**Driverless tugger for cart trains**

**Who needs it and why**
- A car assembly plant moves parts to its lines on trains of light rack carts, which people now pull by hand.
- It needs a tugger AGV: a driverless vehicle that follows a marked route and tows the carts. It carries no cargo.

**Volume**
- 30 vehicles a year.

**Towing**
- Train of 500 kg in all, tugger included, at 30 m/min.
- Train resistance: 5% of weight to start, 2% rolling.
- Bends of 1.5 m radius, with the first cart at up to 60° to the vehicle. Bends are level; straights slope up to 2%.
- It restarts anywhere on the route, on clean floor (tyre friction 0.6) and dusty floor (0.42).
- Floor steps up to 3 mm.

**Energy**
- 24 V, as the plant's chargers supply.
- Six hours on a charge at a mean draw of 200 W.

**Size and mass**
- At most 1,250 mm long without its coupling bar, 900 mm wide and 1,100 mm high.
- At most 150 kg, so that two people can push it aside when it is dead.

**Safety**
- It stops the full train from full speed before touching a person in its path, also downhill. Safety functions to PL d.
- Emergency stop on the vehicle; its state is visible from all sides.

**Must fit**
- Magnetic floor tape 30 mm wide, with markers 80 mm either side of its middle.
- First cart: two M10 hinge bolts in line across the train, 191 mm above the floor, for a coupling 320 mm wide outside.

**Upkeep**
- Indoor use, with dust and wet cleaning.
- The plant's workshop replaces bent frame members with hand tools, without welding.

# The design

## Grip decides the layout

Starting 500 kg at 0.2 m/s² takes 500 × 9.81 × 0.05 + 500 × 0.2 = 345 N. At a gentle 0.05 m/s² it takes 270 N. Rolling takes about 100 N. The motors are easy to size for this; the tyres are not.

I put the drive wheels and batteries at the rear and the castors in front. The estimated load on the drive wheels is 735 N, and 520 N on the castors. The hitch pulls 171 mm above the floor and the wheelbase is 537 mm, so the pull F adds 0.32 F to the drive wheels:

- clean floor: F = 0.6 × (735 + 0.32 F), about 545 N
- dusty floor: F = 0.42 × (735 + 0.32 F), about 355 N

| Choice | Taken | Alternative, and why it loses |
|---|---|---|
| Drive | two fixed rear wheels, steered by their speed difference | One steered, driven front wheel has 520 N, which the pull lightens: 262 N on a clean floor, under the 270 N needed |
| Batteries | two lead-acid, 42 kg | A lithium pack of about 15 kg takes some 230 N off the drive wheels: 245 N on dust, also under 270 N. Some 23 kg of extra ballast would make that up, but then the dearer pack saves little weight |
| Frame | 28 mm pipe in bolted clamp joints | A welded frame is stiffer, but a bent member must be cut out and welded |
| Stopping for people | safety scanner, with a bumper behind it | A bumper alone needs some 400 mm of stroke; the vehicle would pass 1,250 mm |

## From 3,000 rpm to the floor

At 30 m/min in a 1.5 m bend, the outer wheel runs at 30 × 1.744/1.5 = 34.9 m/min. A 150 mm wheel at 40:1 from 3,000 rpm gives 35.3.

| Each drive wheel | Value |
|---|---|
| Needed at a 345 N start | 12.9 N m |
| 200 W motor: 0.637 × 40 × 0.83 | 21 N m rated, 38 peak |
| Chain pull: 21 N m / 36.5 mm | 575 N; an 06B chain breaks at about 8.9 kN |
| Axle load, chain and wheel together | under 2 kN, even at peak torque; each UCFL204 is rated about 12.8 kN |

The ratio is a 20:1 gearhead and a 12:24 chain stage. A wheel straight on this gearhead would give under 300 N from both motors. The chain also leaves the wheel's load to a 20 mm axle between two flange bearings.

Each motor hangs from a 4 mm plate with 8 mm of slot for chain tension. The chain guard doubles as a strut between gearhead and axle, so the vehicle must not be driven without it.

## Four wheels on an uneven floor

Four rigid wheels would rock on a 3 mm step and unload a drive wheel. The castors are therefore sprung: 260 N preload, 15 N/mm, 6 mm of travel. Three millimetres adds 45 N at that castor.

They are 150 mm high, while the lower pipes lie at 140 mm. Each stands up between the pipes under a plate folded to a hat.

## Stopping before contact

The brake gives 1 N m on the motor, or about 530 N at each tyre, so the floor sets the stopping distance. At 0.589 m/s the 0.15 s delay uses 88 mm. Braking on dust at an estimated 0.74 m/s² uses 233 mm more: 321 mm in all, and 403 mm down 2%. The scanner's field reaches 600 mm ahead of the bumper.

The scanner looks under the bumper, 60 mm above the floor. An infrared sensor in the door slows the train for higher obstacles, but isn't a safety device.

The bumper has 65 mm of stroke on two 16 mm rods. From the slowed 12 m/min, 16 mm of delay and 27 mm of braking fit in it.

A 5 mm steel cradle fences the scanner's hood. If the wheels push its front bar against an obstacle, the bar sees 545 × 111/4 = 15.1 N m on 108 mm³, or 140 MPa. S235 yields at 235. A 4 mm bar would see 216, too near to that for the harder push that ballast brings.

## A hitch that couples without aiming

A 16 mm drop pin passes through a bushed eye between two lugs. The lugs flare to lead the eye in, and two pins stop it under the hole. Two more stop the drawbar at 70°. The 18 mm bore and 4 mm of play between the lugs allow 10° of pitch on straights.

## Pieces for 30 vehicles a year

At this volume I want no tooling: laser-cut sheet, press-brake bends and bought units. Tabs, slots or notches place most of the welded plates.

| Pieces | Material | Process |
|---|---|---|
| Frame pipes, 28 × 1 | S235 | sawn, coated |
| Drive plates, hangers, castor plates, 4 mm; cradle, 5 mm | S235 | laser, folded as needed |
| Base bars, hitch plate, 8 mm | S235 | laser, tapped |
| Clevis lugs, drawbar eye | S355 | laser, lugs bent, welded |
| Battery box, cabinet, door, 1.5 mm | DC01 | laser, folded; cabinet welded |
| Bumper, 3 mm; mounting plate, filter hoods, 2 mm | aluminium 5052 | laser; bumper and hoods folded, hoods welded at the corners |
| Axles; hitch pin | C45 | turned |
| Guide-sensor housing | PETG | printed, then potted |

Bought: gearmotors, wheels, chains, sprockets, bearings, castors, pipe joints, scanner, batteries and switchgear.

## Power and leads

Six hours at 200 W take 1,200/24 = 50 Ah of 65 Ah. A 40 A fuse sits on the battery pole. Two contactors in series feed the motor drivers, and a safety relay drops them and the brakes.

A 400 × 600 mm cabinet at the front holds the switchgear, with controls and lamps on top. Cables leave low in its back. Motor leads cross the battery box's floor and drop through two hatches to plugs at the motors. Scanner and bumper leads run forward under the cabinet.

A splash hood, open below, covers each of the cabinet's two fan filters. Its mouth of 127 × 42 mm gives 5,300 mm², against 5,100 in the filter's grid. Two screws free it when the mat is due.

## Assembly and service

1. Clamp the lower cage; fit hitch plate, battery box and the welded drive plates, then the upper rails.
2. Lift in guards, axles and motors from below; tension the chains.
3. Fit castors, base, hitch, scanner, bumper and guide sensor.
4. Screw on the wired cabinet; load the batteries last.

A bent pipe is unbolted and a new one sawn. The chain cover comes off with two screws. Hand levers in the battery bay release the brakes.

## Check against the brief

| Target | Verdict |
|---|---|
| 500 kg at 30 m/min | met by calculation: 35.3 m/min, about 560 N rated |
| 1.5 m bends, first cart at 60° | swing met: the drawbar turns 70° each way; speed to be tested, as the outer wheel needs 34.9 of 35.3 m/min |
| Restart, clean floor | **missed in part**: it fails against a 3 mm step, as below; elsewhere met by calculation, with 0.47 friction needed with the drawbar at 45°, about 0.48 at 70°; up a straight 2% takes 368 N of 545 |
| Restart, dusty floor | **missed in part**: by calculation, and clear of steps, it holds on level straights and just holds at 20° of drawbar, which needs 0.41 of 0.42; tighter bends slip, and 2% uphill needs 368 N against 355. Ballast over the drive axle must close both gaps; its mass has to be worked out for a cart at 60° |
| 3 mm steps | rolling over them is to be tested; **restart missed** with both drive wheels against one: it needs a friction of tan(acos(72/75) + atan(270/821)) = 0.69, over the clean floor's 0.6. Ramps at the steps, or another way to start there, must be settled with the buyer before release |
| 24 V, six hours at 200 W | **missed in part**: new batteries barely do it, as it takes 77% of the charge, and the controller parks the vehicle at 80%; aged batteries will fall short. To serve until they fade to 80%, they must start at 50/(0.8 × 0.8) = 78 Ah, some 8 kg more |
| 1,250 × 900 × 1,100 mm | met: 1,091 × 810 × 1,042 |
| 150 kg | to be weighed: budget 112 kg, but the pieces sum to an estimated 129; larger batteries and ballast must share the 21 left |
| Stop before contact | 403 of 600 mm at worst; to be measured with the full train |
| PL d | scanner and bumper switches are rated PL d; complete functions to be validated |
| Emergency stop | met: mushroom button on top |
| State visible from all sides | met: the signal tower's 80 mm pole starts its green lamp 2 mm above the beacon's top. On a 30 mm pole the lamp would start 48 mm below it, hidden from the front right at a distance |
| Tape, markers, cart bolts | met: sensors over the tape and 80 mm either side; coupling 320 mm wide, its holes 191 mm up |
| Dust and wet cleaning | to be tested; the cabinet's fan filters keep out dust, but not a jet of water, so both have splash hoods |
| Hand-tool frame repair | met for the pipes; the drive plates are weldments, replaced whole |

The bend weakness comes from the hitch lying 220 mm behind the axle, where a sideways pull loads the tyres unevenly. The controller's 0.05 m/s² start reduces it. The extra mass helps: at 112 kg the dusty-floor pull would fall to about 310 N.

## Next

The model that follows has neither the larger batteries nor the ballast yet; all three tasks below hold up its release.

1. Settle battery size and axle load in one sum, and match box and strap to the new batteries.
2. Check the fan's airflow with the splash hoods on.
3. Settle with the buyer how it restarts at floor steps.

design.py (build123d, millimetres) builds the pieces and their assembly, and ends with product, the parts list, where each made piece names the folder of its shop programs. Its other words: bodies: what moves as one, the first standing still; joins: how the copies of a body hold; joints: a tree, each at 0 in the pose drawn; stops: copies that meet at the end of a range; loops: pins that close a linkage; couples: gears, screws, belts and cables; rolls: how it runs on the floor; springs: their two ends; cables: drawn only; order: each copy with the way it comes from, and how far; show: about six seconds of the product at work; along: threaded on before the wire is fixed; carries: the load of its use; yearly: how many are made in a year; spec: the ratings, loads, sizes and flows of such a product; drives: what moves each axis; tools: tool points with their payload. Part 1 of 4:

FILE: design.py
"""Tube-frame tugger AGV. The front is toward -y and the vehicle's left toward +x; the origin lies on the floor between the front posts."""
import math

from build123d import *


# ---------------------------------------------------------------- sizes
# Cage: pipe-rack system, 28 mm steel pipe in pressed clamp joints
PIPE_D, PIPE_WALL = 28, 1
PIPE_R = PIPE_D / 2
SIDE_X, REAR_Y = 350, 790
LOW_Z, MID_Z, TOP_Z = 140, 225, 375
BULK_Y = 197                                  # cross rails behind the cabinet
STUB_YS = (358, 493, 577)
INNER_X, BACK_POST_X = 225, 183
POST_HOLE_D, POST_HOLE_ZS = 5, (170, 326)     # in the outer face of each corner post
JOINT_T, JOINT_GAP = 2.5, 2
JOINT_R = PIPE_R + JOINT_T
PIPE_SETBACK, SLEEVE_END = 33, 68             # from the axis of the pipe that the joint wraps
JOINT_BOLT_AT, JOINT_FLAT = 24, 9.5
SADDLE_W, SADDLE_HOLE, SADDLE_FOOT = 20, 24, 31
SADDLE_X, CASTER_SADDLE_X = 250, 262

# Sheet and plate
THIN, SHEET, PANEL_T, PLATE, THICK, HEAVY = 1.5, 2, 3, 4, 6, 8
LEAD_IN = 0.5
TAB_W, TAB_PLAY, TAB_SINK = 30, 0.25, 0.5     # tabs and slots place the plates of a weldment
CLINCH_D, STANDOFF_D = {4: 5.4, 6: 8.7}, {3: 4.2, 5: 7.1, 6: 8.7}   # holes for self-clinching nuts and standoffs
WASHER_T, WAVE_T, GROMMET_HOLE = {4: 0.8, 5: 1, 6: 1.6, 8: 1.6, 10: 2}, 0.5, 10
REAMED_TIGHT = 0.03                           # a bush's seat under its size
CLEAR = {3: 3.4, 4: 4.5, 5: 5.5, 6: 6.6, 8: 9, 10: 11}

# Drive plates
WALL_X, DECK_EDGE_X = 186, 366
DECK_Z = MID_Z + JOINT_R
DECKS = ((343, 510), (557, 770))
WALL_LOW_Z, WALL_NOTCH_Z = 160, 225
WALL_WINDOW, WALL_WINDOW_YS = (80, 30), (475, 595)
CHEEK_X, CHEEK_W, CHEEK_DROP, AXLE_SLOT = 327, 120, 35, 24
HANGER_X, HANGER_W, HANGER_DROP, TENSION = 264, 80, 37, 8
RIB_H, CHEEK_RIB_WINDOW = 65, (95, 35)
SLIDE_IN, WALL_SLOT = 1.5, 3                  # the plates slide along their stubs to meet the battery box, and crossed slots take its screws

# Wheels and axles
WHEEL_D, WHEEL_W, WHEEL_X, AXLE_Y = 150, 40, 244, 670
AXLE_Z = WHEEL_D / 2
RIM_D, RECESS_D, WEB_T, BOSS_D, BOSS_L = 134, 112, 16, 45, 30   # the rim leaves no finger's gap to the chain case
AXLE_D, AXLE_PLAY, AXLE_COLLAR_D = 20, 0.03, 28
AXLE_X0, AXLE_X1, AXLE_FLOAT = 184, 333, 1    # the inner bearing slides by the float to meet its cheek
KEY_W, KEY_L, KEY_DEPTH, KEY_X, HUB_KEYWAY = 6, 50, 3.5, 258, 12.8   # DIN 6885 A 6 x 6
BEARING_L, BEARING_BOLTS, BEARING_FLANGE, BEARING_SCREW_Z = 33, 90, 11, 28.5   # UCFL204
BEARING_SCREW_ANGLES = (180, 60)

# Chain stage: ISO 606 06B-1, 70 links, on stock sprockets
PITCH, ROLLER_D, SEAT_R, TOOTH_W = 9.525, 6.35, 3.25, 5.3
CHAIN_PIN_D, CHAIN_W, CHAIN_CLIP = 3.3, 13.5, 3.3   # the connecting link stands out by its clip
SMALL_TEETH, LARGE_TEETH, LINKS = 12, 24, 70
WHEEL_SPROCKET = dict(teeth=LARGE_TEETH, tip_d=76.8, hub_d=54, length=28, bore=AXLE_D, key=KEY_W, keyway=HUB_KEYWAY, screw=6, screw_z=15)
MOTOR_SPROCKET = dict(teeth=SMALL_TEETH, tip_d=40, hub_d=25, length=25, bore=14, key=5, keyway=9.3, screw=5, screw_z=13)
HUB_SLOT = MOTOR_SPROCKET["hub_d"] + 4        # its hub reaches through guard and hanger
SPROCKET_END = WHEEL_X + BOSS_L / 2 + WHEEL_SPROCKET["length"]
CHAIN_X = SPROCKET_END - TOOTH_W / 2
AXLE_SPACER_D, AXLE_SPACER_WALL, AXLE_SPACER_L = 25, 2, CHEEK_X - BEARING_L - SPROCKET_END


def pitch_r(teeth):
    return PITCH / 2 / math.sin(math.pi / teeth)


def polar(r, degrees):
    return Vector(r * math.cos(math.radians(degrees)), r * math.sin(math.radians(degrees)))


ON_LARGE = [polar(pitch_r(LARGE_TEETH), k * 360 / LARGE_TEETH) for k in range(7)]
ON_SMALL = [polar(pitch_r(SMALL_TEETH), 180 - k * 360 / SMALL_TEETH) for k in (3, 2, 1, 0)]
RUN_LINKS = LINKS // 2 - len(ON_LARGE) - len(ON_SMALL) + 2
CENTRES = math.sqrt((RUN_LINKS * PITCH) ** 2 - (ON_LARGE[-1].Y - ON_SMALL[0].Y) ** 2) - ON_LARGE[-1].X + ON_SMALL[0].X
MOTOR_Y = AXLE_Y - CENTRES

# Chain case: a guard behind the chain, and a cover on two posts
GUARD_X, GUARD_H, GUARD_END_Y = HANGER_X + PLATE, 95, 720
SHELF_Z, SHELF_END_Y, SHELF_LAND = 126, 715, 10   # the guard's shelf reaches over the cover to the cheek
GUARD_FOOT_H, GUARD_SCREW_YS, GUARD_SCREW_Z = 19, (-50, -34, 34, 50), 41   # the screws from the axle
GUARD_SCREWS = [(y, GUARD_SCREW_Z) for y in GUARD_SCREW_YS]
POST_L, POST_YS, COVER_GAP, COVER_SLOT = 30, (490, 600), 0.5, 36
TONGUE_L, TONGUE_W = 30, COVER_SLOT - 2       # it closes the cover's slot behind the bearing
COVER_X = GUARD_X + POST_L + SHEET

# Gearmotor: lengths from its mounting face
MOTOR_RISE, MOTOR_D, GEARHEAD_L, MOTOR_END, BRAKE_END, ENCODER_END = 25, 100, 42, 112, 142, 162
GEARHEAD_RATIO, SHAFT_L, SHAFT_KEY_Z, SHAFT_KEY_L = 20, 26, 14, 18
GEARHEAD_SCREWS, GEARHEAD_PILOT = ((-22, -20), (22, -20), (-28, 38), (28, 38)), (19, 1)
GEARHEAD_X, SPACER_RIM = HANGER_X - PLATE, 9  # a spacer sets the gearhead back from the sprocket's hub
MOTOR_PLUG, BRAKE_PLUG = 43, 30               # ahead of the motor's axis
MOTOR_Z, BRAKE_D = AXLE_Z + MOTOR_RISE, 70
LEVER_AT, LEVER_T, LEVER_SEAT_D, LEVER_LUG = 134.5, 3, 56, 10   # the brake's hand release; its lug is so many degrees wide
LEVER_ARM, LEVER_L, LEVER_THROW = (-28, -14), 160, 20

# Casters: each stands up into the bay between a short rail and the side rail
CASTER_X, CASTER_Y, CASTER_D, TRAIL = (INNER_X + SIDE_X) / 2, BULK_Y / 2, 100, 35
CASTER_H, CASTER_TOP, CASTER_HOLES = 150, (80, 100), (60, 80)   # a sprung 100 mm castor as sold
CASTER_RACE_D, CASTER_RACE_Z = 72, 132
CASTER_FOOT_Z, CASTER_SEAT_Z = LOW_Z - JOINT_R - PLATE, CASTER_H + PLATE   # the packer's thickness levels the nose
CASTER_CROWN, CASTER_PLATE_HOLE, CASTER_LOBE = (88, 110), 40, (16, 20)
CASTER_HEAD_Z, CASTER_PIVOT_Y, CASTER_TRAVEL = 107, -48, 6   # the sprung wheel rises by the travel
CASTER_SPRING_D, CASTER_SPRING_Y, CASTER_SPRING_Z = 22, -28, 59
CASTER_ROCK = math.degrees(math.asin(CASTER_TRAVEL / (TRAIL - CASTER_PIVOT_Y)))

# Base and bumper. The safety scanner stops the train from full speed before the bumper is reached; from the slowed 12 m/min it stops in 45 of the stroke.
BASE_Z = LOW_Z + PIPE_R
BASE_X, BASE_PAD, BASE_SCREW_Y, BASE_NOTCH = 100, (70, 24), 39, 4
CABINET_SCREWS = [(x, BULK_Y / 2 + y) for x in (-BASE_X, BASE_X) for y in (-BASE_SCREW_Y, BASE_SCREW_Y)]
GUIDE_W, GUIDE_YS, GUIDE_LOW_Z, GUIDE_LEAD = 290, (36, 157), 65, (16, 112)
GUIDE_ARCH, GUIDE_WINDOW, GUIDE_WINDOW_Z = (176, 24), (130, 22), 136
BUMPER_W, BUMPER_LEG, BUMPER_Y, BUMPER_TOP_Z, STROKE = 810, 70, -155, 144, 65
BUMPER_PAD = (80, 50)
ROD_X, ROD_Z, ROD_D, ROD_L, ROD_TAP, ROD_DRILL = 120, 105, 16, 350, 14, 21
ROD_Y = BUMPER_Y + PANEL_T + THICK
COLLAR_D, COLLAR_DISC, COLLAR_BODY_D, COLLAR_T, COLLAR_HUB_D, COLLAR_BOSS = 64, 6, 32, 16, 20, (24, 2)
COLLAR_SCREW_Z, SEAT_D, SEAT_DEPTH = 11, 6.5, 4   # the set screw stands in a drilled seat in the rod
SEAT_AT, DRILL_POINT = GUIDE_YS[0] + PLATE + COLLAR_SCREW_Z - ROD_Y, math.tan(math.radians(31))
GUIDE_GAP = GUIDE_YS[1] - GUIDE_YS[0] - PLATE
COLLAR_L, COLLAR_BORE = GUIDE_GAP - STROKE, ROD_D + 0.02
SPRING_D, SPRING_WIRE, SPRING_COILS, SPRING_FREE, SPRING_L = 25, 1.8, 12, 140, GUIDE_GAP - COLLAR_T
BUSHING_D, BUSHING_L, BUSHING_FLANGE, BUSHING_HOLES = 28, 37, (48, 34, 6), (31, 22)   # the sizes of an LMH16
BUSHING_LAND, BUSHING_TILT = 5, 0.6           # its ball tracks rock by so many degrees
SWITCH_D, SWITCH_DROP, SWITCH_L, SWITCH_GAP = 12, 27, 50, 1   # the gap is set by the switch's thread
SWITCH_Y = GUIDE_YS[0] + PLATE + COLLAR_BOSS[1] - SWITCH_GAP

# Safety laser scanner: it hangs hood down behind the bumper's stroke, and scans under the bumper
LASER_Y, LASER_Z = -40, 60                    # its axis and its plane
LASER_BODY, LASER_BASE, LASER_HOOD, LASER_PLUG = (106, 102, 38), 50, (86, 72, 42), (60, 15, 28)   # its base lies so far from its plane
LASER_REAR, LASER_LEAD_Z = LASER_BODY[1] - LASER_HOOD[0] / 2, 22
LASER_SCREW_YS, LASER_SCREW_Z, LASER_TAP, LASER_AIM = (48, 4), 31, 9, 3   # it tilts by so many degrees each way about the rear screws
CRADLE_T, CRADLE_X, CRADLE_FRONT_Y, CRADLE_POST_YS = 5, LASER_BODY[0] / 2, -88, (0, 24)
CRADLE_RUNNER_ZS, CRADLE_ARM_ZS, CRADLE_FOOT_ZS = (22, 48), (78, 104), (90, 124)
CRADLE_FOOT_X, CRADLE_SCREW_X, CRADLE_SCREW_ZS = 88, 75, (98, 115)
CRADLE_SCREWS = [(s * CRADLE_SCREW_X, z) for s in (1, -1) for z in CRADLE_SCREW_ZS]

# Guide sensor
SENSOR_Y, SENSOR_Z, SENSOR_BOX, SENSOR_WALL = 190, 20, (204, 40, 25), 2.5
SENSOR_LID_X, SENSOR_BOARD, SENSOR_BOARD_Z = 95, (176, 30), 10
SENSOR_BOARD_HOLES, SENSOR_BOSS_D = ((-62, 0), (62, 0)), 7
SENSOR_POCKET, POTTING_Z, SPILL_W = (SENSOR_BOARD[0] + 2, SENSOR_BOX[1] - 2 * SENSOR_WALL), 23.5, 12
SENSOR_PLUG_Y, HALL_Y, HALL_XS = 7, -9, (-80, *range(-45, 46, 15), 80)
BRACKET_W, BRACKET_TOP_Z, BRACKET_SCREW = 120, 118, (45, 100)
BOARD_T = 1.6

# Battery box. The batteries stand at its rear, which puts 735 N on the drive wheels; the bay ahead of them takes a hand to the plug and the brake levers.
BOX_YS, BOX_TOP_Z, BOX_END_Z, BOX_LIP_Z = (245, 771), 320, 240, 168
BOX_FLOOR_Z = BASE_Z + THIN
BOX_SCREW_YS, BOX_SCREW_Z, BOX_SADDLE_X = (365, 535, 715), 190, 35
BOX_VENTS, BOX_VENT_W, BOX_VENT_PITCH = ((535, 50), (680, 130)), 85, 110   # y and length
BOX_DRAIN, BOX_HATCH_XS, BOX_HATCH_YS = (320, 48, 284), (56, 150), (350, 415)   # the levers and the motors' leads pass the hatches
BOX_WINDOW = (130, 50)                        # in the walls, between their screws and behind the drive plates
BOX_GRIP_L, BOX_GRIP_Z = 120, 285             # notches for the fingers at the batteries' grips
BATTERY, BATTERY_YS, POLE_AT, POLE_H = (350, 166, 175), (505, 685), (135, 55), 6   # 12 V 65 Ah case
BATTERY_TOP_Z = BOX_FLOOR_Z + BATTERY[2]
CHOCK_W, CHOCK_H, CHOCK_FOOT, CHOCK_Y = 100, 36, 50, BATTERY_YS[0] - BATTERY[1] / 2
STRAP_W, STRAP_H, STRAP_YS, STRAP_PAD, PAD_W = 50, 12, (382, 720), 7, 40
STRAP_Z = BATTERY_TOP_Z + STRAP_PAD
TIE_YS, TIE_L, SPACER_D, SPACER_WALL, SPACER_L = (398, sum(BATTERY_YS) / 2), 205, 12, 2, STRAP_Z - BOX_FLOOR_Z
LEAD_CLIP_Y, LEAD_XS = 325, (68, 82, 110)     # encoder, brake and motor leads on the bay's floor
LUG_T, FUSE_BLOCK, FUSE_AT = 1.5, (26, 26, 34), 46

# Hitch and drawbar
HITCH_Y, EYE_Z, PIN_D, SWING = 890, 167, 16, 70
HITCH_FACE_Y = REAR_Y + PIPE_R
CLEVIS_FACE_Y = HITCH_FACE_Y + HEAVY + PLATE
HITCH_W, HITCH_SADDLE_X, CLEVIS_BACK = 180, 75, (120, 106)
CLEVIS_SCREW_X, CLEVIS_SCREW_ZS, CLEVIS_STEP = 45, (126, 208), 36
LUG_W, LUG_GAP, BUSH_L = 90, 16, 12           # the gap and the bush's bore let the drawbar pitch 10 degrees
BUSH_Z = (HEAVY - BUSH_L) / 2
LUG_ZS = (BUSH_Z - PLATE, BUSH_Z + LUG_GAP)   # from the eye's underside
FLARE_W, FLARE_FROM, FLARE_L, FLARE_ANGLE, FLARE_R = 56, 18, 20, 30, 8   # the lugs' tongues open to a mouth of 38
EYE_R, NECK_W, BUSH_D, BUSH_BORE, STOP_D, STOP_R = 22, 30, 22, 18, 10, 35
STOP_ANGLE = SWING + math.degrees(math.asin((NECK_W + STOP_D) / 2 / STOP_R))
BACKSTOP_R, BACKSTOP_ANGLE = EYE_R + STOP_D / 2 + 0.5, 145   # two pins make a V that stops the eye under the hitch pin
STOPS = [(s * polar(r, angle).Y, polar(r, angle).X) for r, angle in ((STOP_R, STOP_ANGLE), (BACKSTOP_R, BACKSTOP_ANGLE)) for s in (1, -1)]
PIN_L, PIN_PLAY, KNOB_H, PIN_HOLE, PIN_CLIP_AT = 40, 0.5, 34, 3.4, 26.5
PIN_TURN = (-186, 37)                         # until its clip meets the lower tongue
ARM_W, ARM_WALL, ARM_FROM, ARM_L, ARM_ANGLE = 15, 1.5, 70, 305, 22
CROSSBAR, CROSSBAR_AT = (320, 40), 335
EAR_H, EAR_HOLE_Z, STOP_PLAY = 42, 24, 0.2

# Cabinet
CAB_W, CAB_D, CAB_H, CAB_RETURN, CAB_LIP = 400, BULK_Y - JOINT_R, 600, 25, 28
CAB_Z0 = BASE_Z + HEAVY
CAB_Z1 = CAB_Z0 + CAB_H
DOOR_Y, DOOR_D, DOOR_INSET, DOOR_SWING = -20, 16, 2, 110
DOOR_Z0, DOOR_Z1 = CAB_Z0 + DOOR_INSET, CAB_Z1 - DOOR_INSET
HINGE_AT, SHOULDER_D, SHOULDER_L, HINGE_HOLE = (-192, -12), 5.5, 3, 5.7
HINGE_PLAY = (SHOULDER_L - THIN) / 2
SEAL_W, SEAL_H = 14, 25                       # the door squeezes it to 18.5
STAY_PIVOT, STAY_PIN, STAY_Z, STAY_W, STAY_SLOT, STAY_BRACKET = Vector(-82, 2), Vector(8, 18), 197, 14, 6, (46, 32)
STAY_OPEN = ((STAY_PIVOT - HINGE_AT).rotate(Axis.Z, -DOOR_SWING) + HINGE_AT - STAY_PIN).length
RIB_X, BOND_AT, CLIP_Z, CLIP_RISE = 170, (-145, -9), 490, 5
BACK_SADDLE_X = 150
WALL_FIXINGS = [(x, z) for x in (-186, 186) for z in (CAB_Z0 + 60, CAB_Z1 - 60)]   # the box's plugged holes for hanging on a wall
LOCK_X, LOCK_Z, LOCK_D = 160, 462, 19
CAM_WASHER_D, CAM_WASHER_BORE, CAM_WASHER_T = 15, 5.3, 1.2   # ISO 7093 M5
DISPLAY, DISPLAY_Z, DISPLAY_BODY, DISPLAY_SCREWS = (96, 88, 6), 656, (72, 64, 35), (84, 76)
SCANNER, SCANNER_Z, SCANNER_BODY, SCANNER_SCREWS = (100, 46, 8), 570, (70, 36, 40), 86
FAN_Y, FAN_Z, FAN_SIZE, FAN_T, FAN_HOLES, FILTER_SIZE, FILTER_T = 72, 600, 120, 25, 105, 125, 8
GRILLE_SLOT, GRILLE_PITCH, GRILLE_SLOTS = 9, 12, 9   # in the wall behind each filter's mat
HOOD_W, HOOD_D, HOOD_TAB, HOOD_SCREW_W, HOOD_SCREW_Y = FILTER_SIZE + 2, 50, (88, 14), 64, 72   # inside sizes; the tab passes beside a back saddle
PILOT_Y, PILOT_Z, PILOT_D = 88, 712, 16
LEGEND, LEGEND_RISE = (34, 36, 1), 5
PANEL_HOLE = 22.3                             # IEC 60947-5-1, 22 mm devices
BUTTON_XS, BUTTON_YS = (-155, -100, -45), (30, 82, 134)
STOP_AT, BEACON_AT, TOWER_AT = (168, 32), (75, 90), (178, 152)
BEACON_D, BEACON_BASE_H, BEACON_H, BEACON_SCREW_R, BEACON_FOOT = 104, 55, 150, 35, 4
TOWER_D, TOWER_POLE_H, TOWER_BODY_H, TIER_H, TOWER_CAP_H = 50, 80, 72, 40, 8   # the pole lifts the lowest lamp over the beacon
GLAND_Z, MOTOR_GLAND_X, SIGNAL_GLAND_X, SENSOR_GLAND_X, SOCKET_X = 188, LEAD_XS[2], 75, -37.5, 6.25
GLAND_XS = (MOTOR_GLAND_X, SIGNAL_GLAND_X, SENSOR_GLAND_X, -SIGNAL_GLAND_X, -MOTOR_GLAND_X)
GLAND_PAIR = 2.8                              # where the cables lie in an insert with two or four holes
OUTLET_AT, CHARGE_AT = (-90, 275), (95, 235)  # the air outlet in the back; the charging socket in the right side

# Mounting plate and what it carries
PANEL_W, PANEL_ZS, PANEL_STANDOFF, PANEL_BOND = 344, (210, 712), 12, (-160, 262)
PANEL_Y = CAB_D - PANEL_STANDOFF - SHEET
PANEL_ROWS = {222: (-160, 160), 393: (-105, 105), 567: (-160, 160), 700: (-160, 0, 160)}   # nine standoffs put its first mode at 28 Hz
PANEL_SCREWS = [(x, z) for z, xs in PANEL_ROWS.items() for x in xs]
LOGIC_Z, POWER_Z, DRIVER_Z, DUCT_ZS = 622, 450, 285, (535, 362)
RAIL_H, RAILS = 7.5, ((-160, 140, LOGIC_Z), (-172, 44, POWER_Z))   # EN 60715 TH35-7.5
DUCT_X, DUCT_L, DUCT_W, DUCT_H, DUCT_PITCH, DUCT_SCREW_X = -12.5, 290, 40, 60, 12.5, 110
LANES = [PANEL_Y - 8 - 5.5 * k for k in range(9)]   # the depths at which leads lie in the ducts
DIN_H = 90
MONITOR_X, PLC_X, RELAY_X, CONVERTER_X, FUSE_X, PRECHARGE_X = -143.75, -56.25, 50, 106.25, -25, 37.5
CONTACTOR_XS, TERMINAL_XS = (-100, -150), (-62.5, -50)
CONTACTOR_POLE = -DUCT_PITCH                  # its main contact runs from top to bottom, so far from its middle
DRIVER, DRIVER_X, DRIVER_SCREWS = (118, 76, 33), 87.5, (110, 50)
DRIVER_PINS = dict(enable=-37.5, plc=-25, minus=25, plus=37.5, encoder=-12.5, motor=0)   # from its middle; encoder and motor below, the rest on top
OUTPUT_BOARD, OUTPUT_X, OUTPUT_HOLES, OUTPUT_STANDOFF = (120, 80), 105, (110, 70), 10
OUTPUT_Y = PANEL_Y + SHEET - OUTPUT_STANDOFF
OUTPUT_PLUGS = dict(stop=(-42.5, 24), plc=(-17.5, 24), supply=(7.5, 24), tower=(32.5, 24), beacon=(45, 8), pilot=(45, -8), fan=(32.5, -24), left=(7.5, -24),
    right=(-42.5, -24))

SIDES = (1, -1)
X, Y, Z = Vector(1, 0, 0), Vector(0, 1, 0), Vector(0, 0, 1)
FROM_BELOW, ON_EDGE = (Align.CENTER, Align.CENTER, Align.MIN), (Align.CENTER, Align.MIN)
CUT = Mode.SUBTRACT


# ---------------------------------------------------------------- features
def block(xs, ys, zs, mode=Mode.ADD):
    with Locations([(sum(xs) / 2, sum(ys) / 2, sum(zs) / 2)]):
        Box(abs(xs[1] - xs[0]), abs(ys[1] - ys[0]), abs(zs[1] - zs[0]), mode=mode)


def both(size):
    return -size / 2, size / 2


def grid(w, h):
    return [(x, y) for x in both(w) for y in both(h)]


def rounds(d, z0, z1, spots=((0, 0),), plane=Plane.XY, mode=Mode.ADD):
    """Bosses of diameter d, square to the plane."""
    with Locations([plane.location * Pos(u, v, min(z0, z1)) for u, v in spots]):
        Cylinder(d / 2, abs(z1 - z0), align=FROM_BELOW, mode=mode)


def holes(d, z0, z1, spots=((0, 0),), plane=Plane.XY):
    rounds(d, z0, z1, spots, plane, CUT)


def outline(plane, points, radius=0):
    """A polygon; radius rounds all its corners."""
    with BuildSketch(plane) as sketch:
        Polygon(*points, align=None)
        if radius:
            fillet(sketch.vertices(), radius)
    return sketch.sketch


def turned(*points, mode=Mode.ADD):
    """A body of revolution about z, from (radius, z) points."""
    revolve(outline(Plane.XZ, points), Axis.Z, mode=mode)


def pad(w, h, z0, z1, radius, spots=((0, 0),), plane=Plane.XY, mode=Mode.ADD):
    """Rectangles with round corners, extruded from z0 to z1."""
    with BuildSketch(plane.offset(z0)) as sketch:
        with Locations(list(spots)):
            RectangleRounded(w, h, radius)
    extrude(sketch.sketch, z1 - z0, dir=plane.z_dir, mode=mode)


def slots(length, w, z0, z1, spots=((0, 0),), plane=Plane.XY, angle=0, mode=CUT):
    with BuildSketch(plane.offset(z0)) as sketch:
        with Locations(list(spots)):
            SlotOverall(length, w, rotation=angle)
    extrude(sketch.sketch, z1 - z0, dir=plane.z_dir, mode=mode)


def tab_slots(t, z0, z1, spots, angle=0):
    with Locations([Pos(u, v, z0) * Rot(Z=angle) for u, v in spots]):
        Box(TAB_W + TAB_PLAY, t + TAB_PLAY, z1 - z0, align=FROM_BELOW, mode=CUT)


def hexagon(af, z0, z1, plane=Plane.XY, mode=Mode.ADD):
    with BuildSketch(plane.offset(z0)) as sketch:
        RegularPolygon(af / 2, 6, major_radius=False)
    extrude(sketch.sketch, z1 - z0, dir=plane.z_dir, mode=mode)


def sector(r, start, end, z0, z1, mode=Mode.ADD):
    """A slice of a disc about z, between two angles."""
    with BuildSketch(Plane.XY.offset(z0)) as sketch:
        with BuildLine():
            Polyline(polar(r, start), (0, 0), polar(r, end))
            CenterArc((0, 0), r, start, end - start)
        make_face()
    extrude(sketch.sketch, z1 - z0, dir=Z, mode=mode)


def belted(a, ra, b, rb, z0, z1, plane=Plane.XY):
    """Two circles and the tangents that join them."""
    a, b = Vector(a), Vector(b)
    way, lean = math.degrees(math.atan2((b - a).Y, (b - a).X)), math.degrees(math.acos((ra - rb) / (b - a).length))
    with BuildSketch(plane.offset(z0)) as sketch:
        with BuildLine():
            ThreePointArc(*[a + polar(ra, way + turn) for turn in (lean, 180, -lean)])
            Line(a + polar(ra, way - lean), b + polar(rb, way - lean))
            ThreePointArc(*[b + polar(rb, way + turn) for turn in (-lean, 0, lean)])
            Line(b + polar(rb, way + lean), a + polar(ra, way + lean))
        make_face()
    extrude(sketch.sketch, z1 - z0, dir=plane.z_dir)


def folded(plane, line, t, z0, z1):
    """A sheet that lies to the left of the line and is bent square at its corners, inner radius t."""
    line = [Vector(p) for p in line]
    lefts = [Z.cross((b - a).normalized()) for a, b in zip(line, line[1:])]
    far = [line[0] + lefts[0] * t, *(p + (a + b) * t for p, a, b in zip(line[1:], lefts, lefts[1:])), line[-1] + lefts[-1] * t]
    with BuildSketch(plane.offset(z0)) as section:
        Polygon(*line, *far[::-1], align=None)
        for near, across, a, b in zip(line[1:], far[1:], lefts, lefts[1:]):
            inner, outer = (across, near) if a.cross(b).Z > 0 else (near, across)
            fillet(section.vertices().sort_by_distance(inner)[0], t)
            fillet(section.vertices().sort_by_distance(outer)[0], 2 * t)
    extrude(section.sketch, z1 - z0, dir=plane.z_dir)


FRONT, SIDE = Plane.XZ, Plane.YZ              # FRONT: (x, z), its height is -y; SIDE: (y, z), its height is x


# ---------------------------------------------------------------- cage
PIPE_LENGTHS = {
    "Post": TOP_Z - LOW_Z + 2 * JOINT_R,
    "Side rail": REAR_Y - 2 * PIPE_SETBACK,
    "Cross rail": 2 * (SIDE_X - PIPE_SETBACK),
    "Inner rail": REAR_Y - BULK_Y - 2 * PIPE_SETBACK,
    "Short rail": BULK_Y - 2 * PIPE_SETBACK,
    "Middle rail": REAR_Y - STUB_YS[2] - 2 * PIPE_SETBACK,
    "Back post": TOP_Z - LOW_Z - 2 * PIPE_SETBACK,
    "Stub post": MID_Z + JOINT_R - LOW_Z - PIPE_SETBACK,
    "Stub rail": SIDE_X - PIPE_SETBACK - INNER_X + JOINT_R,
}


def make_pipe(kind):
    with BuildPart() as pipe:
        with BuildSketch():
            Circle(PIPE_R)
            Circle(PIPE_R - PIPE_WALL, mode=CUT)
        extrude(amount=PIPE_LENGTHS[kind])
    return pipe.part


POST_HOLES = [z - LOW_Z + JOINT_R for z in POST_HOLE_ZS]


def make_post():
    with BuildPart() as post:
        add(make_pipe("Post"))
        holes(POST_HOLE_D, 0, PIPE_R, [(0, z) for z in POST_HOLES], SIDE)
    return post.part


def joint_shell(angles):
    """Both halves of a joint as one: a wrap about z, and at each angle a flat neck and a sleeve."""
    branches = [Plane(origin=(0, 0, 0), x_dir=Z, z_dir=polar(1, a)) for a in angles]
    with BuildPart() as shell:
        rounds(2 * JOINT_R, -JOINT_R, JOINT_R)
        for branch in branches:
            pad(PIPE_D + 2, 2 * JOINT_FLAT, 0, PIPE_SETBACK, 5, plane=branch)
            rounds(2 * JOINT_R, PIPE_SETBACK - JOINT_T, SLEEVE_END, plane=branch)
        for branch in branches:
            holes(PIPE_D, PIPE_SETBACK, SLEEVE_END, plane=branch)
            pad(PIPE_D + 2 - 2 * JOINT_T, 2 * (JOINT_FLAT - JOINT_T), 0, PIPE_SETBACK, 2.5, plane=branch, mode=CUT)
        holes(PIPE_D, -JOINT_R, JOINT_R)
    return shell.part


def bolt_seat(plane, nut):
    """On a neck's flat: the bolt's hole, or its captive M6 nut."""
    if nut:
        hexagon(10, JOINT_FLAT, JOINT_FLAT + 6, plane)
    holes(6 if nut else CLEAR[6], 0, JOINT_R, plane=plane)


def make_flat_joint(angles, nut):
    """One half of a tee or cross joint: the bolt's half lies toward +y, the nut's toward -y."""
    side = -1 if nut else 1
    with BuildPart() as half:
        add(joint_shell(angles))
        block(both(200), (side * JOINT_GAP / 2, side * 50), both(50), Mode.INTERSECT)
        for angle in angles:
            bolt_seat(Plane(origin=polar(JOINT_BOLT_AT, angle), x_dir=Z, z_dir=Y * side), nut)
    return half.part


def make_corner_joint(inner):
    """One half of a corner joint with sleeves along +x and +y; the inner half carries the nuts."""
    side = 1 if inner else -1
    with BuildPart() as half:
        add(joint_shell((0, 90)))
        block((side * JOINT_GAP / 2, 100), (side * JOINT_GAP / 2, 100), both(50), Mode.INTERSECT if inner else CUT)
        if not inner:
            with Locations(Pos(polar(PIPE_R, 45)) * Rot(Z=45)):
                Box(PIPE_D, PIPE_D, 50, mode=CUT)
        for along, across in ((X, Y), (Y, X)):
            bolt_seat(Plane(origin=along * JOINT_BOLT_AT, x_dir=Z, z_dir=across * side), inner)
    return half.part


def make_pipe_cap():
    """A plug whose three thin ribs are wider than the bore, and bend as it goes in."""
    rib, core = PIPE_R - PIPE_WALL + 0.3, PIPE_R - 3.5
    with BuildPart() as cap:
        turned((0, 1.5), (PIPE_R - 1, 1.5), (PIPE_R, 0.7), (PIPE_R, 0), (core, 0), (core, -11), (core - 1.2, -11), (core - 1.2, 0), (0, 0))
        for z in (-3, -6, -9):
            turned((core, z), (rib, z), (rib, z - 0.4), (core, z - 1))
    return cap.part


def make_saddle(deep=False, nuts=False):
    """Holds a pipe along x against a plate at z = 0; the deep one is for plates that lie on the joints. It is drawn as tightened."""
    drop = JOINT_R if deep else PIPE_R
    with BuildPart() as saddle:
        slots(2 * (drop + JOINT_R), 2 * JOINT_R, *both(SADDLE_W), plane=SIDE, angle=90, mode=Mode.ADD)
        pad(SADDLE_W, 2 * SADDLE_FOOT, -JOINT_T, 0, 4)
        slots(2 * (drop + PIPE_R), PIPE_D, *both(SADDLE_W), plane=SIDE, angle=90)
        block(both(30), both(80), (0, 40), CUT)
        feet = [(0, -SADDLE_HOLE), (0, SADDLE_HOLE)]
        if nuts:
            rounds(11, -JOINT_T - 5, -JOINT_T, feet)
        holes(6 if nuts else CLEAR[6], -10, 0, feet)
    return saddle.part


# ---------------------------------------------------------------- drive
DECK_SADDLE_YS = (*STUB_YS, REAR_Y)


def make_drive_plate_left():
    """A wall that is the wheel's inner cheek, with two decks folded out over motor and wheel."""
    top, cheek = DECK_Z + PLATE, [AXLE_Y + v for v in both(CHEEK_W)]
    with BuildPart() as plate:
        for y0, y1 in DECKS:
            folded(FRONT, [(DECK_EDGE_X, top), (WALL_X, top), (WALL_X, WALL_LOW_Z)], PLATE, -y1, -y0)
        block((WALL_X, WALL_X + PLATE), (DECKS[0][0], DECKS[1][1]), (WALL_LOW_Z, WALL_NOTCH_Z))
        low = AXLE_Z - CHEEK_DROP
        pad(CHEEK_W, WALL_NOTCH_Z - low, WALL_X, WALL_X + PLATE, 12, [(sum(cheek) / 2, (WALL_NOTCH_Z + low) / 2)], SIDE)
        pad(2 * SADDLE_W, 2 * SADDLE_FOOT + 6, DECK_Z, top, 6, [(SADDLE_X, y) for y in STUB_YS])
        pad(2 * SADDLE_W, 2 * SADDLE_FOOT + 26, DECK_Z, top, 6, [(SADDLE_X, REAR_Y - 10)])
        holes(CLEAR[6], DECK_Z, top, [(SADDLE_X, y + s * SADDLE_HOLE) for y in DECK_SADDLE_YS for s in SIDES])
        slots(CLEAR[6] + WALL_SLOT, CLEAR[6], WALL_X, WALL_X + PLATE, [(y, BOX_SCREW_Z) for y in BOX_SCREW_YS], SIDE, 90)
        slots(*WALL_WINDOW, WALL_X, WALL_X + PLATE, [(y, BOX_SCREW_Z) for y in WALL_WINDOW_YS], SIDE)
        hung = ((CHEEK_X, AXLE_Y), (HANGER_X, MOTOR_Y))
        tab_slots(PLATE, DECK_Z, top, [(x + PLATE / 2, y) for x, y in hung], 90)
        tab_slots(PLATE, DECK_Z, top, [((WALL_X + PLATE + x) / 2, y) for x, y in hung])
        axle_seat(Plane(origin=(WALL_X, AXLE_Y, AXLE_Z), x_dir=Y, z_dir=X))
    return plate.part


def make_drive_plate_right():
    with BuildPart() as plate:
        add(make_drive_plate_left())
        mirror(about=Plane.YZ, mode=Mode.REPLACE)
    return plate.part


def axle_seat(plane):
    """The slot that the axle rises into, and the holes of a UCFL204."""
    slots(4 * CHEEK_DROP + AXLE_SLOT, AXLE_SLOT, 0, PLATE, [(0, -2 * CHEEK_DROP)], plane, 90)
    holes(CLEAR[10], 0, PLATE, [(u, 0) for u in both(BEARING_BOLTS)], plane)


def hanging_plate(w, drop):
    """A plate from drop below the shaft up to the deck."""
    with BuildSketch() as sketch:
        with Locations((0, -drop)):
            Rectangle(w, DECK_Z - AXLE_Z + drop, align=ON_EDGE)
        fillet(sketch.vertices().group_by(Axis.Y)[0], 12)
        with Locations((0, DECK_Z - AXLE_Z)):
            Rectangle(TAB_W, PLATE - TAB_SINK, align=ON_EDGE)
    return sketch.sketch


def make_cheek():
    with BuildPart() as cheek:
        extrude(hanging_plate(CHEEK_W, CHEEK_DROP), PLATE)
        axle_seat(Plane.XY)
        holes(CLEAR[6], 0, PLATE, GUARD_SCREWS)
    return cheek.part


def make_motor_hanger():
    """The slots let the gearmotor slide to tension the chain."""
    with BuildPart() as hanger:
        extrude(hanging_plate(HANGER_W, HANGER_DROP), PLATE)
        slots(HUB_SLOT + TENSION, HUB_SLOT, 0, PLATE)
        slots(CLEAR[6] + TENSION, CLEAR[6], 0, PLATE, GEARHEAD_SCREWS)
    return hanger.part


def make_motor_spacer():
    """Between the gearhead and its hanger; the sprocket's hub ends in its bore."""
    low_left, low_right, top_left, top_right = GEARHEAD_SCREWS
    corners = [(u + math.copysign(SPACER_RIM, u), v + math.copysign(SPACER_RIM, v)) for u, v in (low_left, low_right, top_right, top_left)]
    with BuildPart() as spacer:
        extrude(outline(Plane.XY, corners, 8), PLATE, dir=Z)
        holes(HUB_SLOT, 0, PLATE)
        holes(CLEAR[6], 0, PLATE, GEARHEAD_SCREWS)
    return spacer.part


def make_rib(reach_x, window=None):
    """From the wall to the hanger or cheek, under the deck; both upper corners are cut, one of them for the bend."""
    w = reach_x - WALL_X - PLATE
    with BuildPart() as rib:
        with BuildSketch():
            Polygon((0, -RIB_H), (w, -RIB_H), (w, -8), (w - 8, 0), (8, 0), (0, -8), align=None)
            with Locations((w / 2, 0)):
                Rectangle(TAB_W, PLATE - TAB_SINK, align=ON_EDGE)
        extrude(amount=PLATE)
        if window:
            slots(*window, 0, PLATE, [(w / 2, -RIB_H / 2)])
    return rib.part


def axle_outline():
    """From the inner end out: a bearing's seat, the collar, and the seat of wheel, sprocket and outer bearing."""
    r, collar, length = (AXLE_D - AXLE_PLAY) / 2, AXLE_COLLAR_D / 2, AXLE_X1 - AXLE_X0
    z0, z1 = WALL_X + PLATE + BEARING_L + AXLE_FLOAT - AXLE_X0, WHEEL_X - BOSS_L / 2 - AXLE_X0
    return [(r - 1, 0), (r, 1), (r, z0), (collar - 0.5, z0), (collar, z0 + 0.5), (collar, z1 - 0.5), (collar - 0.5, z1), (r, z1), (r, length - 1),
        (r - 1, length)]


def make_axle():
    with BuildPart() as axle:
        turned((0, 0), *axle_outline(), (0, AXLE_X1 - AXLE_X0))
        slots(KEY_L, KEY_W, AXLE_D / 2 - KEY_DEPTH, AXLE_D, [(0, KEY_X - AXLE_X0)], SIDE, 90)
    return axle.part


def make_axle_spacer():
    """Between the sprocket and the outer bearing; it sets the chain's line."""
    with BuildPart() as spacer:
        rounds(AXLE_SPACER_D, 0, AXLE_SPACER_L)
        holes(AXLE_SPACER_D - 2 * AXLE_SPACER_WALL, 0, AXLE_SPACER_L)
    return spacer.part


def make_key(w, length):
    with BuildPart() as key:
        slots(length, w, 0, w, plane=SIDE, angle=90, mode=Mode.ADD)
    return key.part


def hub_side():
    """From the bore over the boss and the web to the rim."""
    bore, boss, recess, rim = AXLE_D / 2, BOSS_D / 2, RECESS_D / 2, RIM_D / 2
    end, web, w = BOSS_L / 2, WEB_T / 2, WHEEL_W / 2
    return [(bore, end - 1), (bore + 1, end), (boss, end), (boss + 2, web), (recess - 2, web), (recess, web + 2), (recess, w - 1), (recess + 1, w), (rim, w)]


def make_wheel_hub():
    """Its closed web covers the axle's slot in the chain guard."""
    half = hub_side()
    with BuildPart() as hub:
        turned(*half, *[(r, -z) for r, z in half[::-1]])
        block((0, HUB_KEYWAY), both(KEY_W), both(WHEEL_W), CUT)
    return hub.part


def make_tyre():
    """The bought wheel's tread, which its maker casts on the blasted and primed rim. It is crowned by 1 mm, so that it scrubs little in a turn."""
    rim, r, w = RIM_D / 2, WHEEL_D / 2, WHEEL_W / 2
    with BuildPart() as tyre:
        with BuildSketch(Plane.XZ):
            with BuildLine():
                Polyline((r - 1, w - 3), (r - 4, w), (rim, w), (rim, -w), (r - 4, -w), (r - 1, 3 - w))
                ThreePointArc((r - 1, 3 - w), (r, 0), (r - 1, w - 3))
            make_face()
        revolve(axis=Axis.Z)
    return tyre.part


def tooth_gap(teeth):
    """The gap on +x. A flank is an arc about the next roller: its top, a point on it, its foot, and the floor of the seat."""
    here, beside = polar(pitch_r(teeth), 0), polar(pitch_r(teeth), 360 / teeth)
    foot = 270 + 180 / teeth
    return *(beside + polar(PITCH - SEAT_R, foot + turn) for turn in (36, 18, 0)), here - X * SEAT_R


def sprocket_outline(tip_d, hub_d, length, **_):
    """From the hub's end to the toothed disc, whose tips taper to lead the chain on."""
    hub, tip, under = hub_d / 2, tip_d / 2, length - TOOTH_W
    return [(hub - 0.5, 0), (hub, 0.5), (hub, under), (tip - 2, under), (tip, under + 0.8), (tip, length - 0.8), (tip - 2, length)]


def make_sprocket(teeth, tip_d, hub_d, length, bore, key, keyway, screw, screw_z):
    under, top, mid, foot, floor = length - TOOTH_W, *tooth_gap(teeth)
    flip = lambda p: Vector(p.X, -p.Y)
    r, hub = bore / 2, hub_d / 2
    with BuildPart() as sprocket:
        turned((r, 0.5), (r + 0.5, 0), *sprocket_outline(tip_d, hub_d, length), (r + 0.5, length), (r, length - 0.5))
        with BuildSketch(mode=Mode.PRIVATE) as gap:
            with BuildLine():
                ThreePointArc(top, mid, foot)
                ThreePointArc(foot, floor, flip(foot))
                ThreePointArc(flip(foot), flip(mid), flip(top))
                Polyline(flip(top), flip(top) + X * 3, top + X * 3, top)
            make_face()
        with BuildSketch(Plane.XY.offset(under)):
            with PolarLocations(0, teeth, 180):
                add(gap.sketch)
        extrude(amount=TOOTH_W, dir=Z, mode=CUT)
        block((0, keyway), both(key), (0, length), CUT)
        holes(screw, -hub, 0, [(0, screw_z)], SIDE)
    return sprocket.part


def make_wheel_sprocket():
    return make_sprocket(**WHEEL_SPROCKET)


def make_motor_sprocket():
    return make_sprocket(**MOTOR_SPROCKET)


def make_chain():
    """About the wheel's sprocket, with the motor's toward -x."""
    small = [p - X * CENTRES for p in ON_SMALL]
    upper = [*ON_LARGE, *(ON_LARGE[-1] + (small[0] - ON_LARGE[-1]) * k / RUN_LINKS for k in range(1, RUN_LINKS)), *small]
    pins = upper + [Vector(p.X, -p.Y) for p in upper[-2:0:-1]]
    links = [Pos((a + b) / 2) * Rot(Z=math.degrees(math.atan2((b - a).Y, (b - a).X))) for a, b in zip(pins, pins[1:] + pins[:1])]
    with BuildPart(mode=Mode.PRIVATE) as plate:
        slots(PITCH + 8.2, 8.2, -0.6, 0.6, mode=Mode.ADD)
    with BuildPart() as chain:
        with Locations(pins):
            Cylinder(ROLLER_D / 2, 10.4)
            Cylinder(CHAIN_PIN_D / 2, CHAIN_W)
        with Locations([link * Pos(Z=s * (3.5, 4.8)[k % 2]) for k, link in enumerate(links) for s in SIDES]):
            add(plate.part)
        slots(PITCH + 6, 6, CHAIN_W / 2 - 2, CHAIN_W / 2 + CHAIN_CLIP, plane=Plane(links[len(ON_LARGE)]), mode=Mode.ADD)
    return chain.part


def make_chain_guard_left():
    """The back and rear end of the chain case, and the strut that holds gearhead and axle apart against the chain's pull.
    The gearhead's bolts clamp its front to the hanger, and a shelf with a foot on the cheek holds its rear."""
    (low, top), wall = [AXLE_Z + v for v in both(GUARD_H)], (GUARD_X, GUARD_X + THIN)
    front, rear = [AXLE_Y + v for v in both(CHEEK_W)]
    corner = [(GUARD_X, SHELF_END_Y), (GUARD_X + SHELF_LAND, SHELF_END_Y), (CHEEK_X - SHELF_LAND, rear), (GUARD_X, rear)]
    with BuildPart() as guard:
        folded(FRONT, [(CHEEK_X, SHELF_Z - GUARD_FOOT_H), (CHEEK_X, SHELF_Z), (GUARD_X, SHELF_Z), (GUARD_X, top)], THIN, -rear, -front)
        extrude(outline(Plane.XY.offset(top), corner), SHELF_Z - top, dir=Z, mode=CUT)
        folded(Plane.XY, [(COVER_X, GUARD_END_Y), (GUARD_X, GUARD_END_Y), (GUARD_X, MOTOR_Y - HANGER_W / 2)], THIN, low, top)
        tongue, relief = ([AXLE_Z + v for v in both(w)] for w in (TONGUE_W, TONGUE_W + 4))
        block((COVER_X - 3 * THIN, COVER_X), (GUARD_END_Y - THIN, GUARD_END_Y), relief, CUT)
        folded(Plane.XY, [(COVER_X, GUARD_END_Y - TONGUE_L), (COVER_X, GUARD_END_Y), (COVER_X - 10, GUARD_END_Y)], THIN, *tongue)
        hub = WHEEL_SPROCKET["hub_d"] + 4
        slots(2 * GUARD_H + hub, hub, *wall, [(AXLE_Y, AXLE_Z - GUARD_H)], SIDE, 90)
        slots(HUB_SLOT + TENSION, HUB_SLOT, *wall, [(MOTOR_Y, AXLE_Z)], SIDE)
        slots(CLEAR[6] + TENSION, CLEAR[6], *wall, [(MOTOR_Y + u, AXLE_Z + v) for u, v in GEARHEAD_SCREWS], SIDE)
        holes(STANDOFF_D[5], *wall, [(y, AXLE_Z) for y in POST_YS], SIDE)
        holes(CLINCH_D[6], CHEEK_X - THIN, CHEEK_X, [(AXLE_Y + u, AXLE_Z + v) for u, v in GUARD_SCREWS], SIDE)
    return guard.part


def make_chain_guard_right():
    with BuildPart() as guard:
        add(make_chain_guard_left())
        mirror(about=Plane.YZ, mode=Mode.REPLACE)
    return guard.part


def make_chain_cover():
    """About the axle, outer face at z = 0, the same on both sides. It slides forward off the axle, and then out under the rail."""
    front, rear = MOTOR_Y - HANGER_W / 2 - 5 - AXLE_Y, GUARD_END_Y - THIN - 1 - AXLE_Y
    half, edge, inset = GUARD_H / 2, GUARD_X + THIN + COVER_GAP - COVER_X, 2 * SHEET
    with BuildPart() as cover:
        folded(SIDE, [(half, edge), (half, 0), (-half, 0), (-half, edge)], SHEET, front + inset, rear)
        folded(FRONT, [(front + 10, 0), (front, 0), (front, edge)], SHEET, inset - half, half - inset)
        slots(2 * rear + COVER_SLOT, COVER_SLOT, -SHEET, 0, [(rear, 0)])
        holes(CLEAR[5], -SHEET, 0, [(y - AXLE_Y, 0) for y in POST_YS])
    return cover.part


def make_bearing_housing():
    with BuildPart() as housing:
        for u in both(BEARING_BOLTS):
            belted((0, 0), 30, (u, 0), 11.5, 0, BEARING_FLANGE)
        rounds(58, 0, 25)
        holes(29.66, 0, 25)
        holes(34.06, 9.97, 20.03)
        holes(12, 0, BEARING_FLANGE, [(u, 0) for u in both(BEARING_BOLTS)])
    return housing.part


def make_bearing_ring():
    with BuildPart() as ring:
        rounds(29.6, 2, BEARING_L)
        rounds(34, 10, 20)
        holes(AXLE_D, 0, BEARING_L)
        for angle in BEARING_SCREW_ANGLES:
            holes(6, 0, 15, [(0, BEARING_SCREW_Z)], SIDE.rotated((0, 0, angle)))
    return ring.part


ON_MOTOR = [(0, MOTOR_RISE)]


def make_gearhead_case():
    with BuildPart() as case:
        belted((0, MOTOR_RISE), MOTOR_D / 2, (0, 0), 38, -GEARHEAD_L, 0)
        rounds(GEARHEAD_PILOT[0], 0, GEARHEAD_PILOT[1])
        holes(42, -30, -10)
        holes(14, -GEARHEAD_L, -10, ON_MOTOR)
        holes(14.06, -36.03, GEARHEAD_PILOT[1])
        holes(6, -14, 0, GEARHEAD_SCREWS)
    return case.part

def make_gearhead_output():
    """The teeth and the first stage aren't drawn"""
    r = (MOTOR_SPROCKET["bore"] - AXLE_PLAY) / 2
    with BuildPart() as output:
        turned((0, -36), (r, -36), (r, -29.97), (19.5, -29.97), (19.5, -10.03), (r, -10.03), (r, SHAFT_L - 0.5), (r - 0.5, SHAFT_L), (0, SHAFT_L))
        slots(SHAFT_KEY_L, MOTOR_SPROCKET["key"], 4, 8, [(0, SHAFT_KEY_Z)], SIDE, 90)
    return output.part


def make_motor_housing():
    with BuildPart() as housing:
        with BuildSketch(Plane.XY.offset(-MOTOR_END + 8)):
            Circle(MOTOR_D / 2 - 8)
            with PolarLocations(MOTOR_D / 2 - 5.1, 24):
                Rectangle(10, 3.5)
        extrude(amount=MOTOR_END - GEARHEAD_L - 8)
        rounds(MOTOR_D, -MOTOR_END, -MOTOR_END + 8)
        rounds(13, -MOTOR_END - 12, -MOTOR_END, [(-MOTOR_PLUG, 0)])
        holes(76, -MOTOR_END + 8, -GEARHEAD_L - 6)
        holes(12.06, -MOTOR_END, -GEARHEAD_L)
    return housing.part


def make_motor_stator():
    with BuildPart() as stator:
        rounds(76, -MOTOR_END + 10, -GEARHEAD_L - 8)
        holes(45, -MOTOR_END, 0)
    return stator.part


def make_motor_rotor():
    """Shaft, magnets, the gearhead's pinion and the brake's disc."""
    with BuildPart() as rotor:
        rounds(12, -BRAKE_END + 2, -31)
        rounds(10, -31, -12)
        rounds(44, -MOTOR_END + 8.05, -GEARHEAD_L - 6.05)
        rounds(54, -MOTOR_END - 8, -MOTOR_END - 4)
        rounds(8, -ENCODER_END + 6, -BRAKE_END + 2)
    return rotor.part


def make_brake():
    """The release lever turns in its groove, as far as the lug allows."""
    groove, lug = (-LEVER_AT - LEVER_T / 2 - 0.05, -LEVER_AT + LEVER_T / 2 + 0.05), LEVER_LUG / 2
    with BuildPart() as brake:
        rounds(BRAKE_D, -BRAKE_END, -MOTOR_END)
        holes(BRAKE_D, *groove)
        rounds(LEVER_SEAT_D, *groove)
        sector(LEVER_SEAT_D / 2 + 3, -lug, lug, *groove)
        rounds(8, -BRAKE_END - 8, -BRAKE_END, [(-BRAKE_PLUG, 0)])
        holes(56, -MOTOR_END - 8.2, -MOTOR_END - 3.8)
        holes(14, -BRAKE_END, -MOTOR_END)
    return brake.part


def make_brake_lever():
    """Pulled forward, its ring rides over ball ramps, lifts the armature and stays so; a switch then locks the driver out. Ramps and switch aren't drawn"""
    lug, knob = LEVER_LUG / 2, [(sum(LEVER_ARM) / 2, LEVER_L)]
    with BuildPart() as lever:
        rounds(BRAKE_D, *both(LEVER_T))
        block(LEVER_ARM, (0, LEVER_L), both(LEVER_T))
        rounds(20, *both(14), knob)
        holes(LEVER_SEAT_D + 0.06, *both(LEVER_T))
        sector(LEVER_SEAT_D / 2 + 3.5, -lug - LEVER_THROW, lug, *both(LEVER_T), CUT)
    return lever.part


def make_encoder():
    with BuildPart() as encoder:
        rounds(48, -ENCODER_END, -BRAKE_END)
        fillet(encoder.edges().group_by(Axis.Z)[0], 3)
        rounds(10, -ENCODER_END - 8, -ENCODER_END)
        holes(8.1, -ENCODER_END + 5, -BRAKE_END)
    return encoder.part


# ---------------------------------------------------------------- casters
def make_caster_plate():
    """About the swivel's axis, for the left side; it is turned round for the right. Its crown rises between the rails to the caster's height.
    Each saddle draws a foot up onto two joints, one on either side of it."""
    (x, y), rail, saddle = (v / 2 for v in CASTER_CROWN), BULK_Y / 2, CASTER_SADDLE_X - CASTER_X
    root, end, lobe, toe = rail - SADDLE_FOOT, rail + SADDLE_FOOT + 3, -x - CASTER_LOBE[0], CASTER_LOBE[1] / 2
    feet, crown = (CASTER_FOOT_Z, CASTER_FOOT_Z + PLATE), (CASTER_SEAT_Z, CASTER_SEAT_Z + PLATE)
    with BuildPart() as plate:
        with BuildSketch(Plane.XY.offset(CASTER_FOOT_Z)) as foot:
            Polygon((x, root), (x, rail + toe), (saddle + 14, end), (saddle - 14, end), (lobe, rail + toe), (lobe, rail - toe), (-x, root + 5), (-x, root),
                align=None)
            fillet(foot.vertices().filter_by_position(Axis.Y, root + 1, end + 1), 6)
            mirror(about=Plane.XZ)
        extrude(amount=PLATE, dir=Z)
        folded(SIDE, [(-root, feet[0]), (-y, feet[0]), (-y, crown[0]), (y, crown[0]), (y, feet[0]), (root, feet[0])], PLATE, -x, x)
        holes(CASTER_PLATE_HOLE, *crown)
        holes(CLEAR[8], *crown, grid(*CASTER_HOLES))
        holes(CLEAR[6], *feet, [(saddle, s * rail + u * SADDLE_HOLE) for s in SIDES for u in SIDES])
    return plate.part


def make_caster_packer():
    with BuildPart() as packer:
        pad(*CASTER_TOP, 0, PLATE, 8)
        holes(CASTER_PLATE_HOLE, 0, PLATE)
        holes(CLEAR[8], 0, PLATE, grid(*CASTER_HOLES))
    return packer.part


def make_caster_top():
    """Plate, double ball race and king pin; the balls aren't drawn"""
    plate, under = (CASTER_H - PLATE, CASTER_H), CASTER_RACE_Z - PLATE
    with BuildPart() as top:
        pad(*CASTER_TOP, *plate, 8)
        rounds(CASTER_RACE_D, CASTER_RACE_Z, plate[0])
        rounds(16, under - 5, CASTER_RACE_Z)
        rounds(40, under - 5, under - 0.05)
        holes(CLEAR[8], *plate, grid(*CASTER_HOLES))
    return top.part


CASTER_PIVOT, CASTER_AXLE = (CASTER_PIVOT_Y, CASTER_D / 2), (TRAIL, CASTER_D / 2)


def make_caster_fork():
    """The arm swings on its cross pin, and the ends of the slots stop the wheel's axle."""
    front, rear, crown = CASTER_PIVOT_Y - 10, TRAIL + 13, CASTER_RACE_Z - PLATE
    seat_ys, seat_zs = [CASTER_SPRING_Y + v for v in both(CASTER_SPRING_D + 4)], (CASTER_HEAD_Z, CASTER_HEAD_Z + PLATE)
    leg = [(-26, crown + 1), (seat_ys[0] - 1, seat_zs[1]), (front, 58), (front, 40), (rear, 38), (rear, 66), (26, 100), (26, crown + 1)]
    with BuildPart() as fork:
        rounds(CASTER_RACE_D + 2, crown, CASTER_RACE_Z - 0.03)
        for x in (-25, 22.1):
            extrude(outline(SIDE.offset(x), leg), 2.9, dir=X)
        block(both(50), seat_ys, seat_zs)
        rounds(10, -25, 25, [CASTER_PIVOT], SIDE)
        slots(12 + CASTER_TRAVEL, 12.6, -25, 25, [(TRAIL, (CASTER_D + CASTER_TRAVEL) / 2)], SIDE, 90)
        holes(16.06, crown, CASTER_RACE_Z)
    return fork.part


def make_caster_arm():
    """Two side bars with the spring's seat between them, and the wheel's axle."""
    with BuildPart() as arm:
        for x in (-22, 19):
            belted(CASTER_PIVOT, 9, CASTER_AXLE, 11, x, x + 3, SIDE)
        block(both(40), (CASTER_SPRING_Y - 12, CASTER_SPRING_Y + 10), (CASTER_SPRING_Z - 3, CASTER_SPRING_Z))
        rounds(12, -25.2, 25.2, [CASTER_AXLE], SIDE)
        for x in (-30.2, 25.2):
            hexagon(16, x, x + 5, SIDE.shift_origin((0, *CASTER_AXLE)))
        holes(10.06, -22, 22, [CASTER_PIVOT], SIDE)
    return arm.part


def make_caster_spring():
    """Urethane, preloaded to the wheel's standing load of 260 N. It gives 15 N a mm at the wheel, so that both drive wheels keep their load on an uneven floor."""
    with BuildPart() as spring:
        rounds(CASTER_SPRING_D, CASTER_SPRING_Z, CASTER_HEAD_Z, [(0, CASTER_SPRING_Y)])
    return spring.part


def make_caster_wheel():
    r = CASTER_D / 2
    half = [(6.03, 18.9), (15, 18.9), (17, 8), (r - 14, 8), (r - 12, 16), (r - 3, 16), (r, 12)]
    with BuildPart() as wheel:
        turned(*half, *[(x, -z) for x, z in half[::-1]])
    return wheel.part


# ---------------------------------------------------------------- base, bumper and guide sensor
def make_base_bar():
    """It lies on two cross rails and carries the cabinet; it widens where the guide walls are welded on."""
    with BuildPart() as bar:
        pad(*BASE_PAD, 0, HEAVY, 6, [(0, y + (PLATE - BULK_Y) / 2) for y in GUIDE_YS])
        pad(SADDLE_W + 8, BULK_Y + 2 * SADDLE_FOOT + 4, 0, HEAVY, 6)
        holes(6, 0, HEAVY, [(0, y + u * SADDLE_HOLE) for y in both(BULK_Y) for u in SIDES])
        holes(CLEAR[6], 0, HEAVY, [(0, s * BASE_SCREW_Y) for s in SIDES])
    return bar.part


def make_guide_wall():
    """Front and rear are alike; y is the height above the floor. The base bars lie in its notches, and are welded on with mandrels through the rods' holes."""
    with BuildPart() as wall:
        with BuildSketch() as sketch:
            with Locations((0, GUIDE_LOW_Z)):
                Rectangle(GUIDE_W, BASE_Z + BASE_NOTCH - GUIDE_LOW_Z, align=ON_EDGE)
            fillet(sketch.vertices().group_by(Axis.Y)[0], 8)
            with Locations([(s * BASE_X, BASE_Z) for s in SIDES]):
                Rectangle(BASE_PAD[0] + TAB_PLAY, BASE_NOTCH, align=ON_EDGE, mode=CUT)
            with Locations((0, GUIDE_LOW_Z)):
                RectangleRounded(GUIDE_ARCH[0], 2 * GUIDE_ARCH[1], 15, mode=CUT)
        extrude(amount=PLATE)
        slots(*GUIDE_WINDOW, 0, PLATE, [(0, GUIDE_WINDOW_Z)])
        holes(ROD_D + 1, 0, PLATE, [(s * ROD_X, ROD_Z) for s in SIDES])
        holes(4, 0, PLATE, [(s * ROD_X + u, ROD_Z + v) for s in SIDES for u, v in grid(*BUSHING_HOLES)])
        holes(SWITCH_D, 0, PLATE, [(s * ROD_X, ROD_Z - SWITCH_DROP) for s in SIDES])
        holes(4, 0, PLATE, [(s * BRACKET_SCREW[0], BRACKET_SCREW[1]) for s in SIDES])
        holes(6, 0, PLATE, CRADLE_SCREWS)
        holes(GROMMET_HOLE, 0, PLATE, [(k * GUIDE_LEAD[0], GUIDE_LEAD[1]) for k in (-1, 0, 1)])
    return wall.part


def make_bumper():
    """The origin is the middle of its upper front edge. Aluminium keeps the mass that an ankle must push, and the load ahead of the casters, low."""
    with BuildPart() as bumper:
        folded(SIDE, [(BUMPER_LEG, 0), (0, 0), (0, -BUMPER_LEG)], PANEL_T, *both(BUMPER_W))
        fillet(bumper.edges().filter_by(Axis.Y).group_by(Axis.Z)[0] + bumper.edges().filter_by(Axis.Z).group_by(Axis.Y)[-1], 10)
        holes(CLEAR[8], -PANEL_T, 0, [(s * ROD_X, ROD_Z - BUMPER_TOP_Z) for s in SIDES], FRONT)
    return bumper.part


def make_bumper_pad():
    """Behind the strip; it spreads the rod's moment when the bumper is hit near an end."""
    with BuildPart() as plate:
        pad(*BUMPER_PAD, 0, THICK, 6)
        holes(CLEAR[8], 0, THICK)
    return plate.part
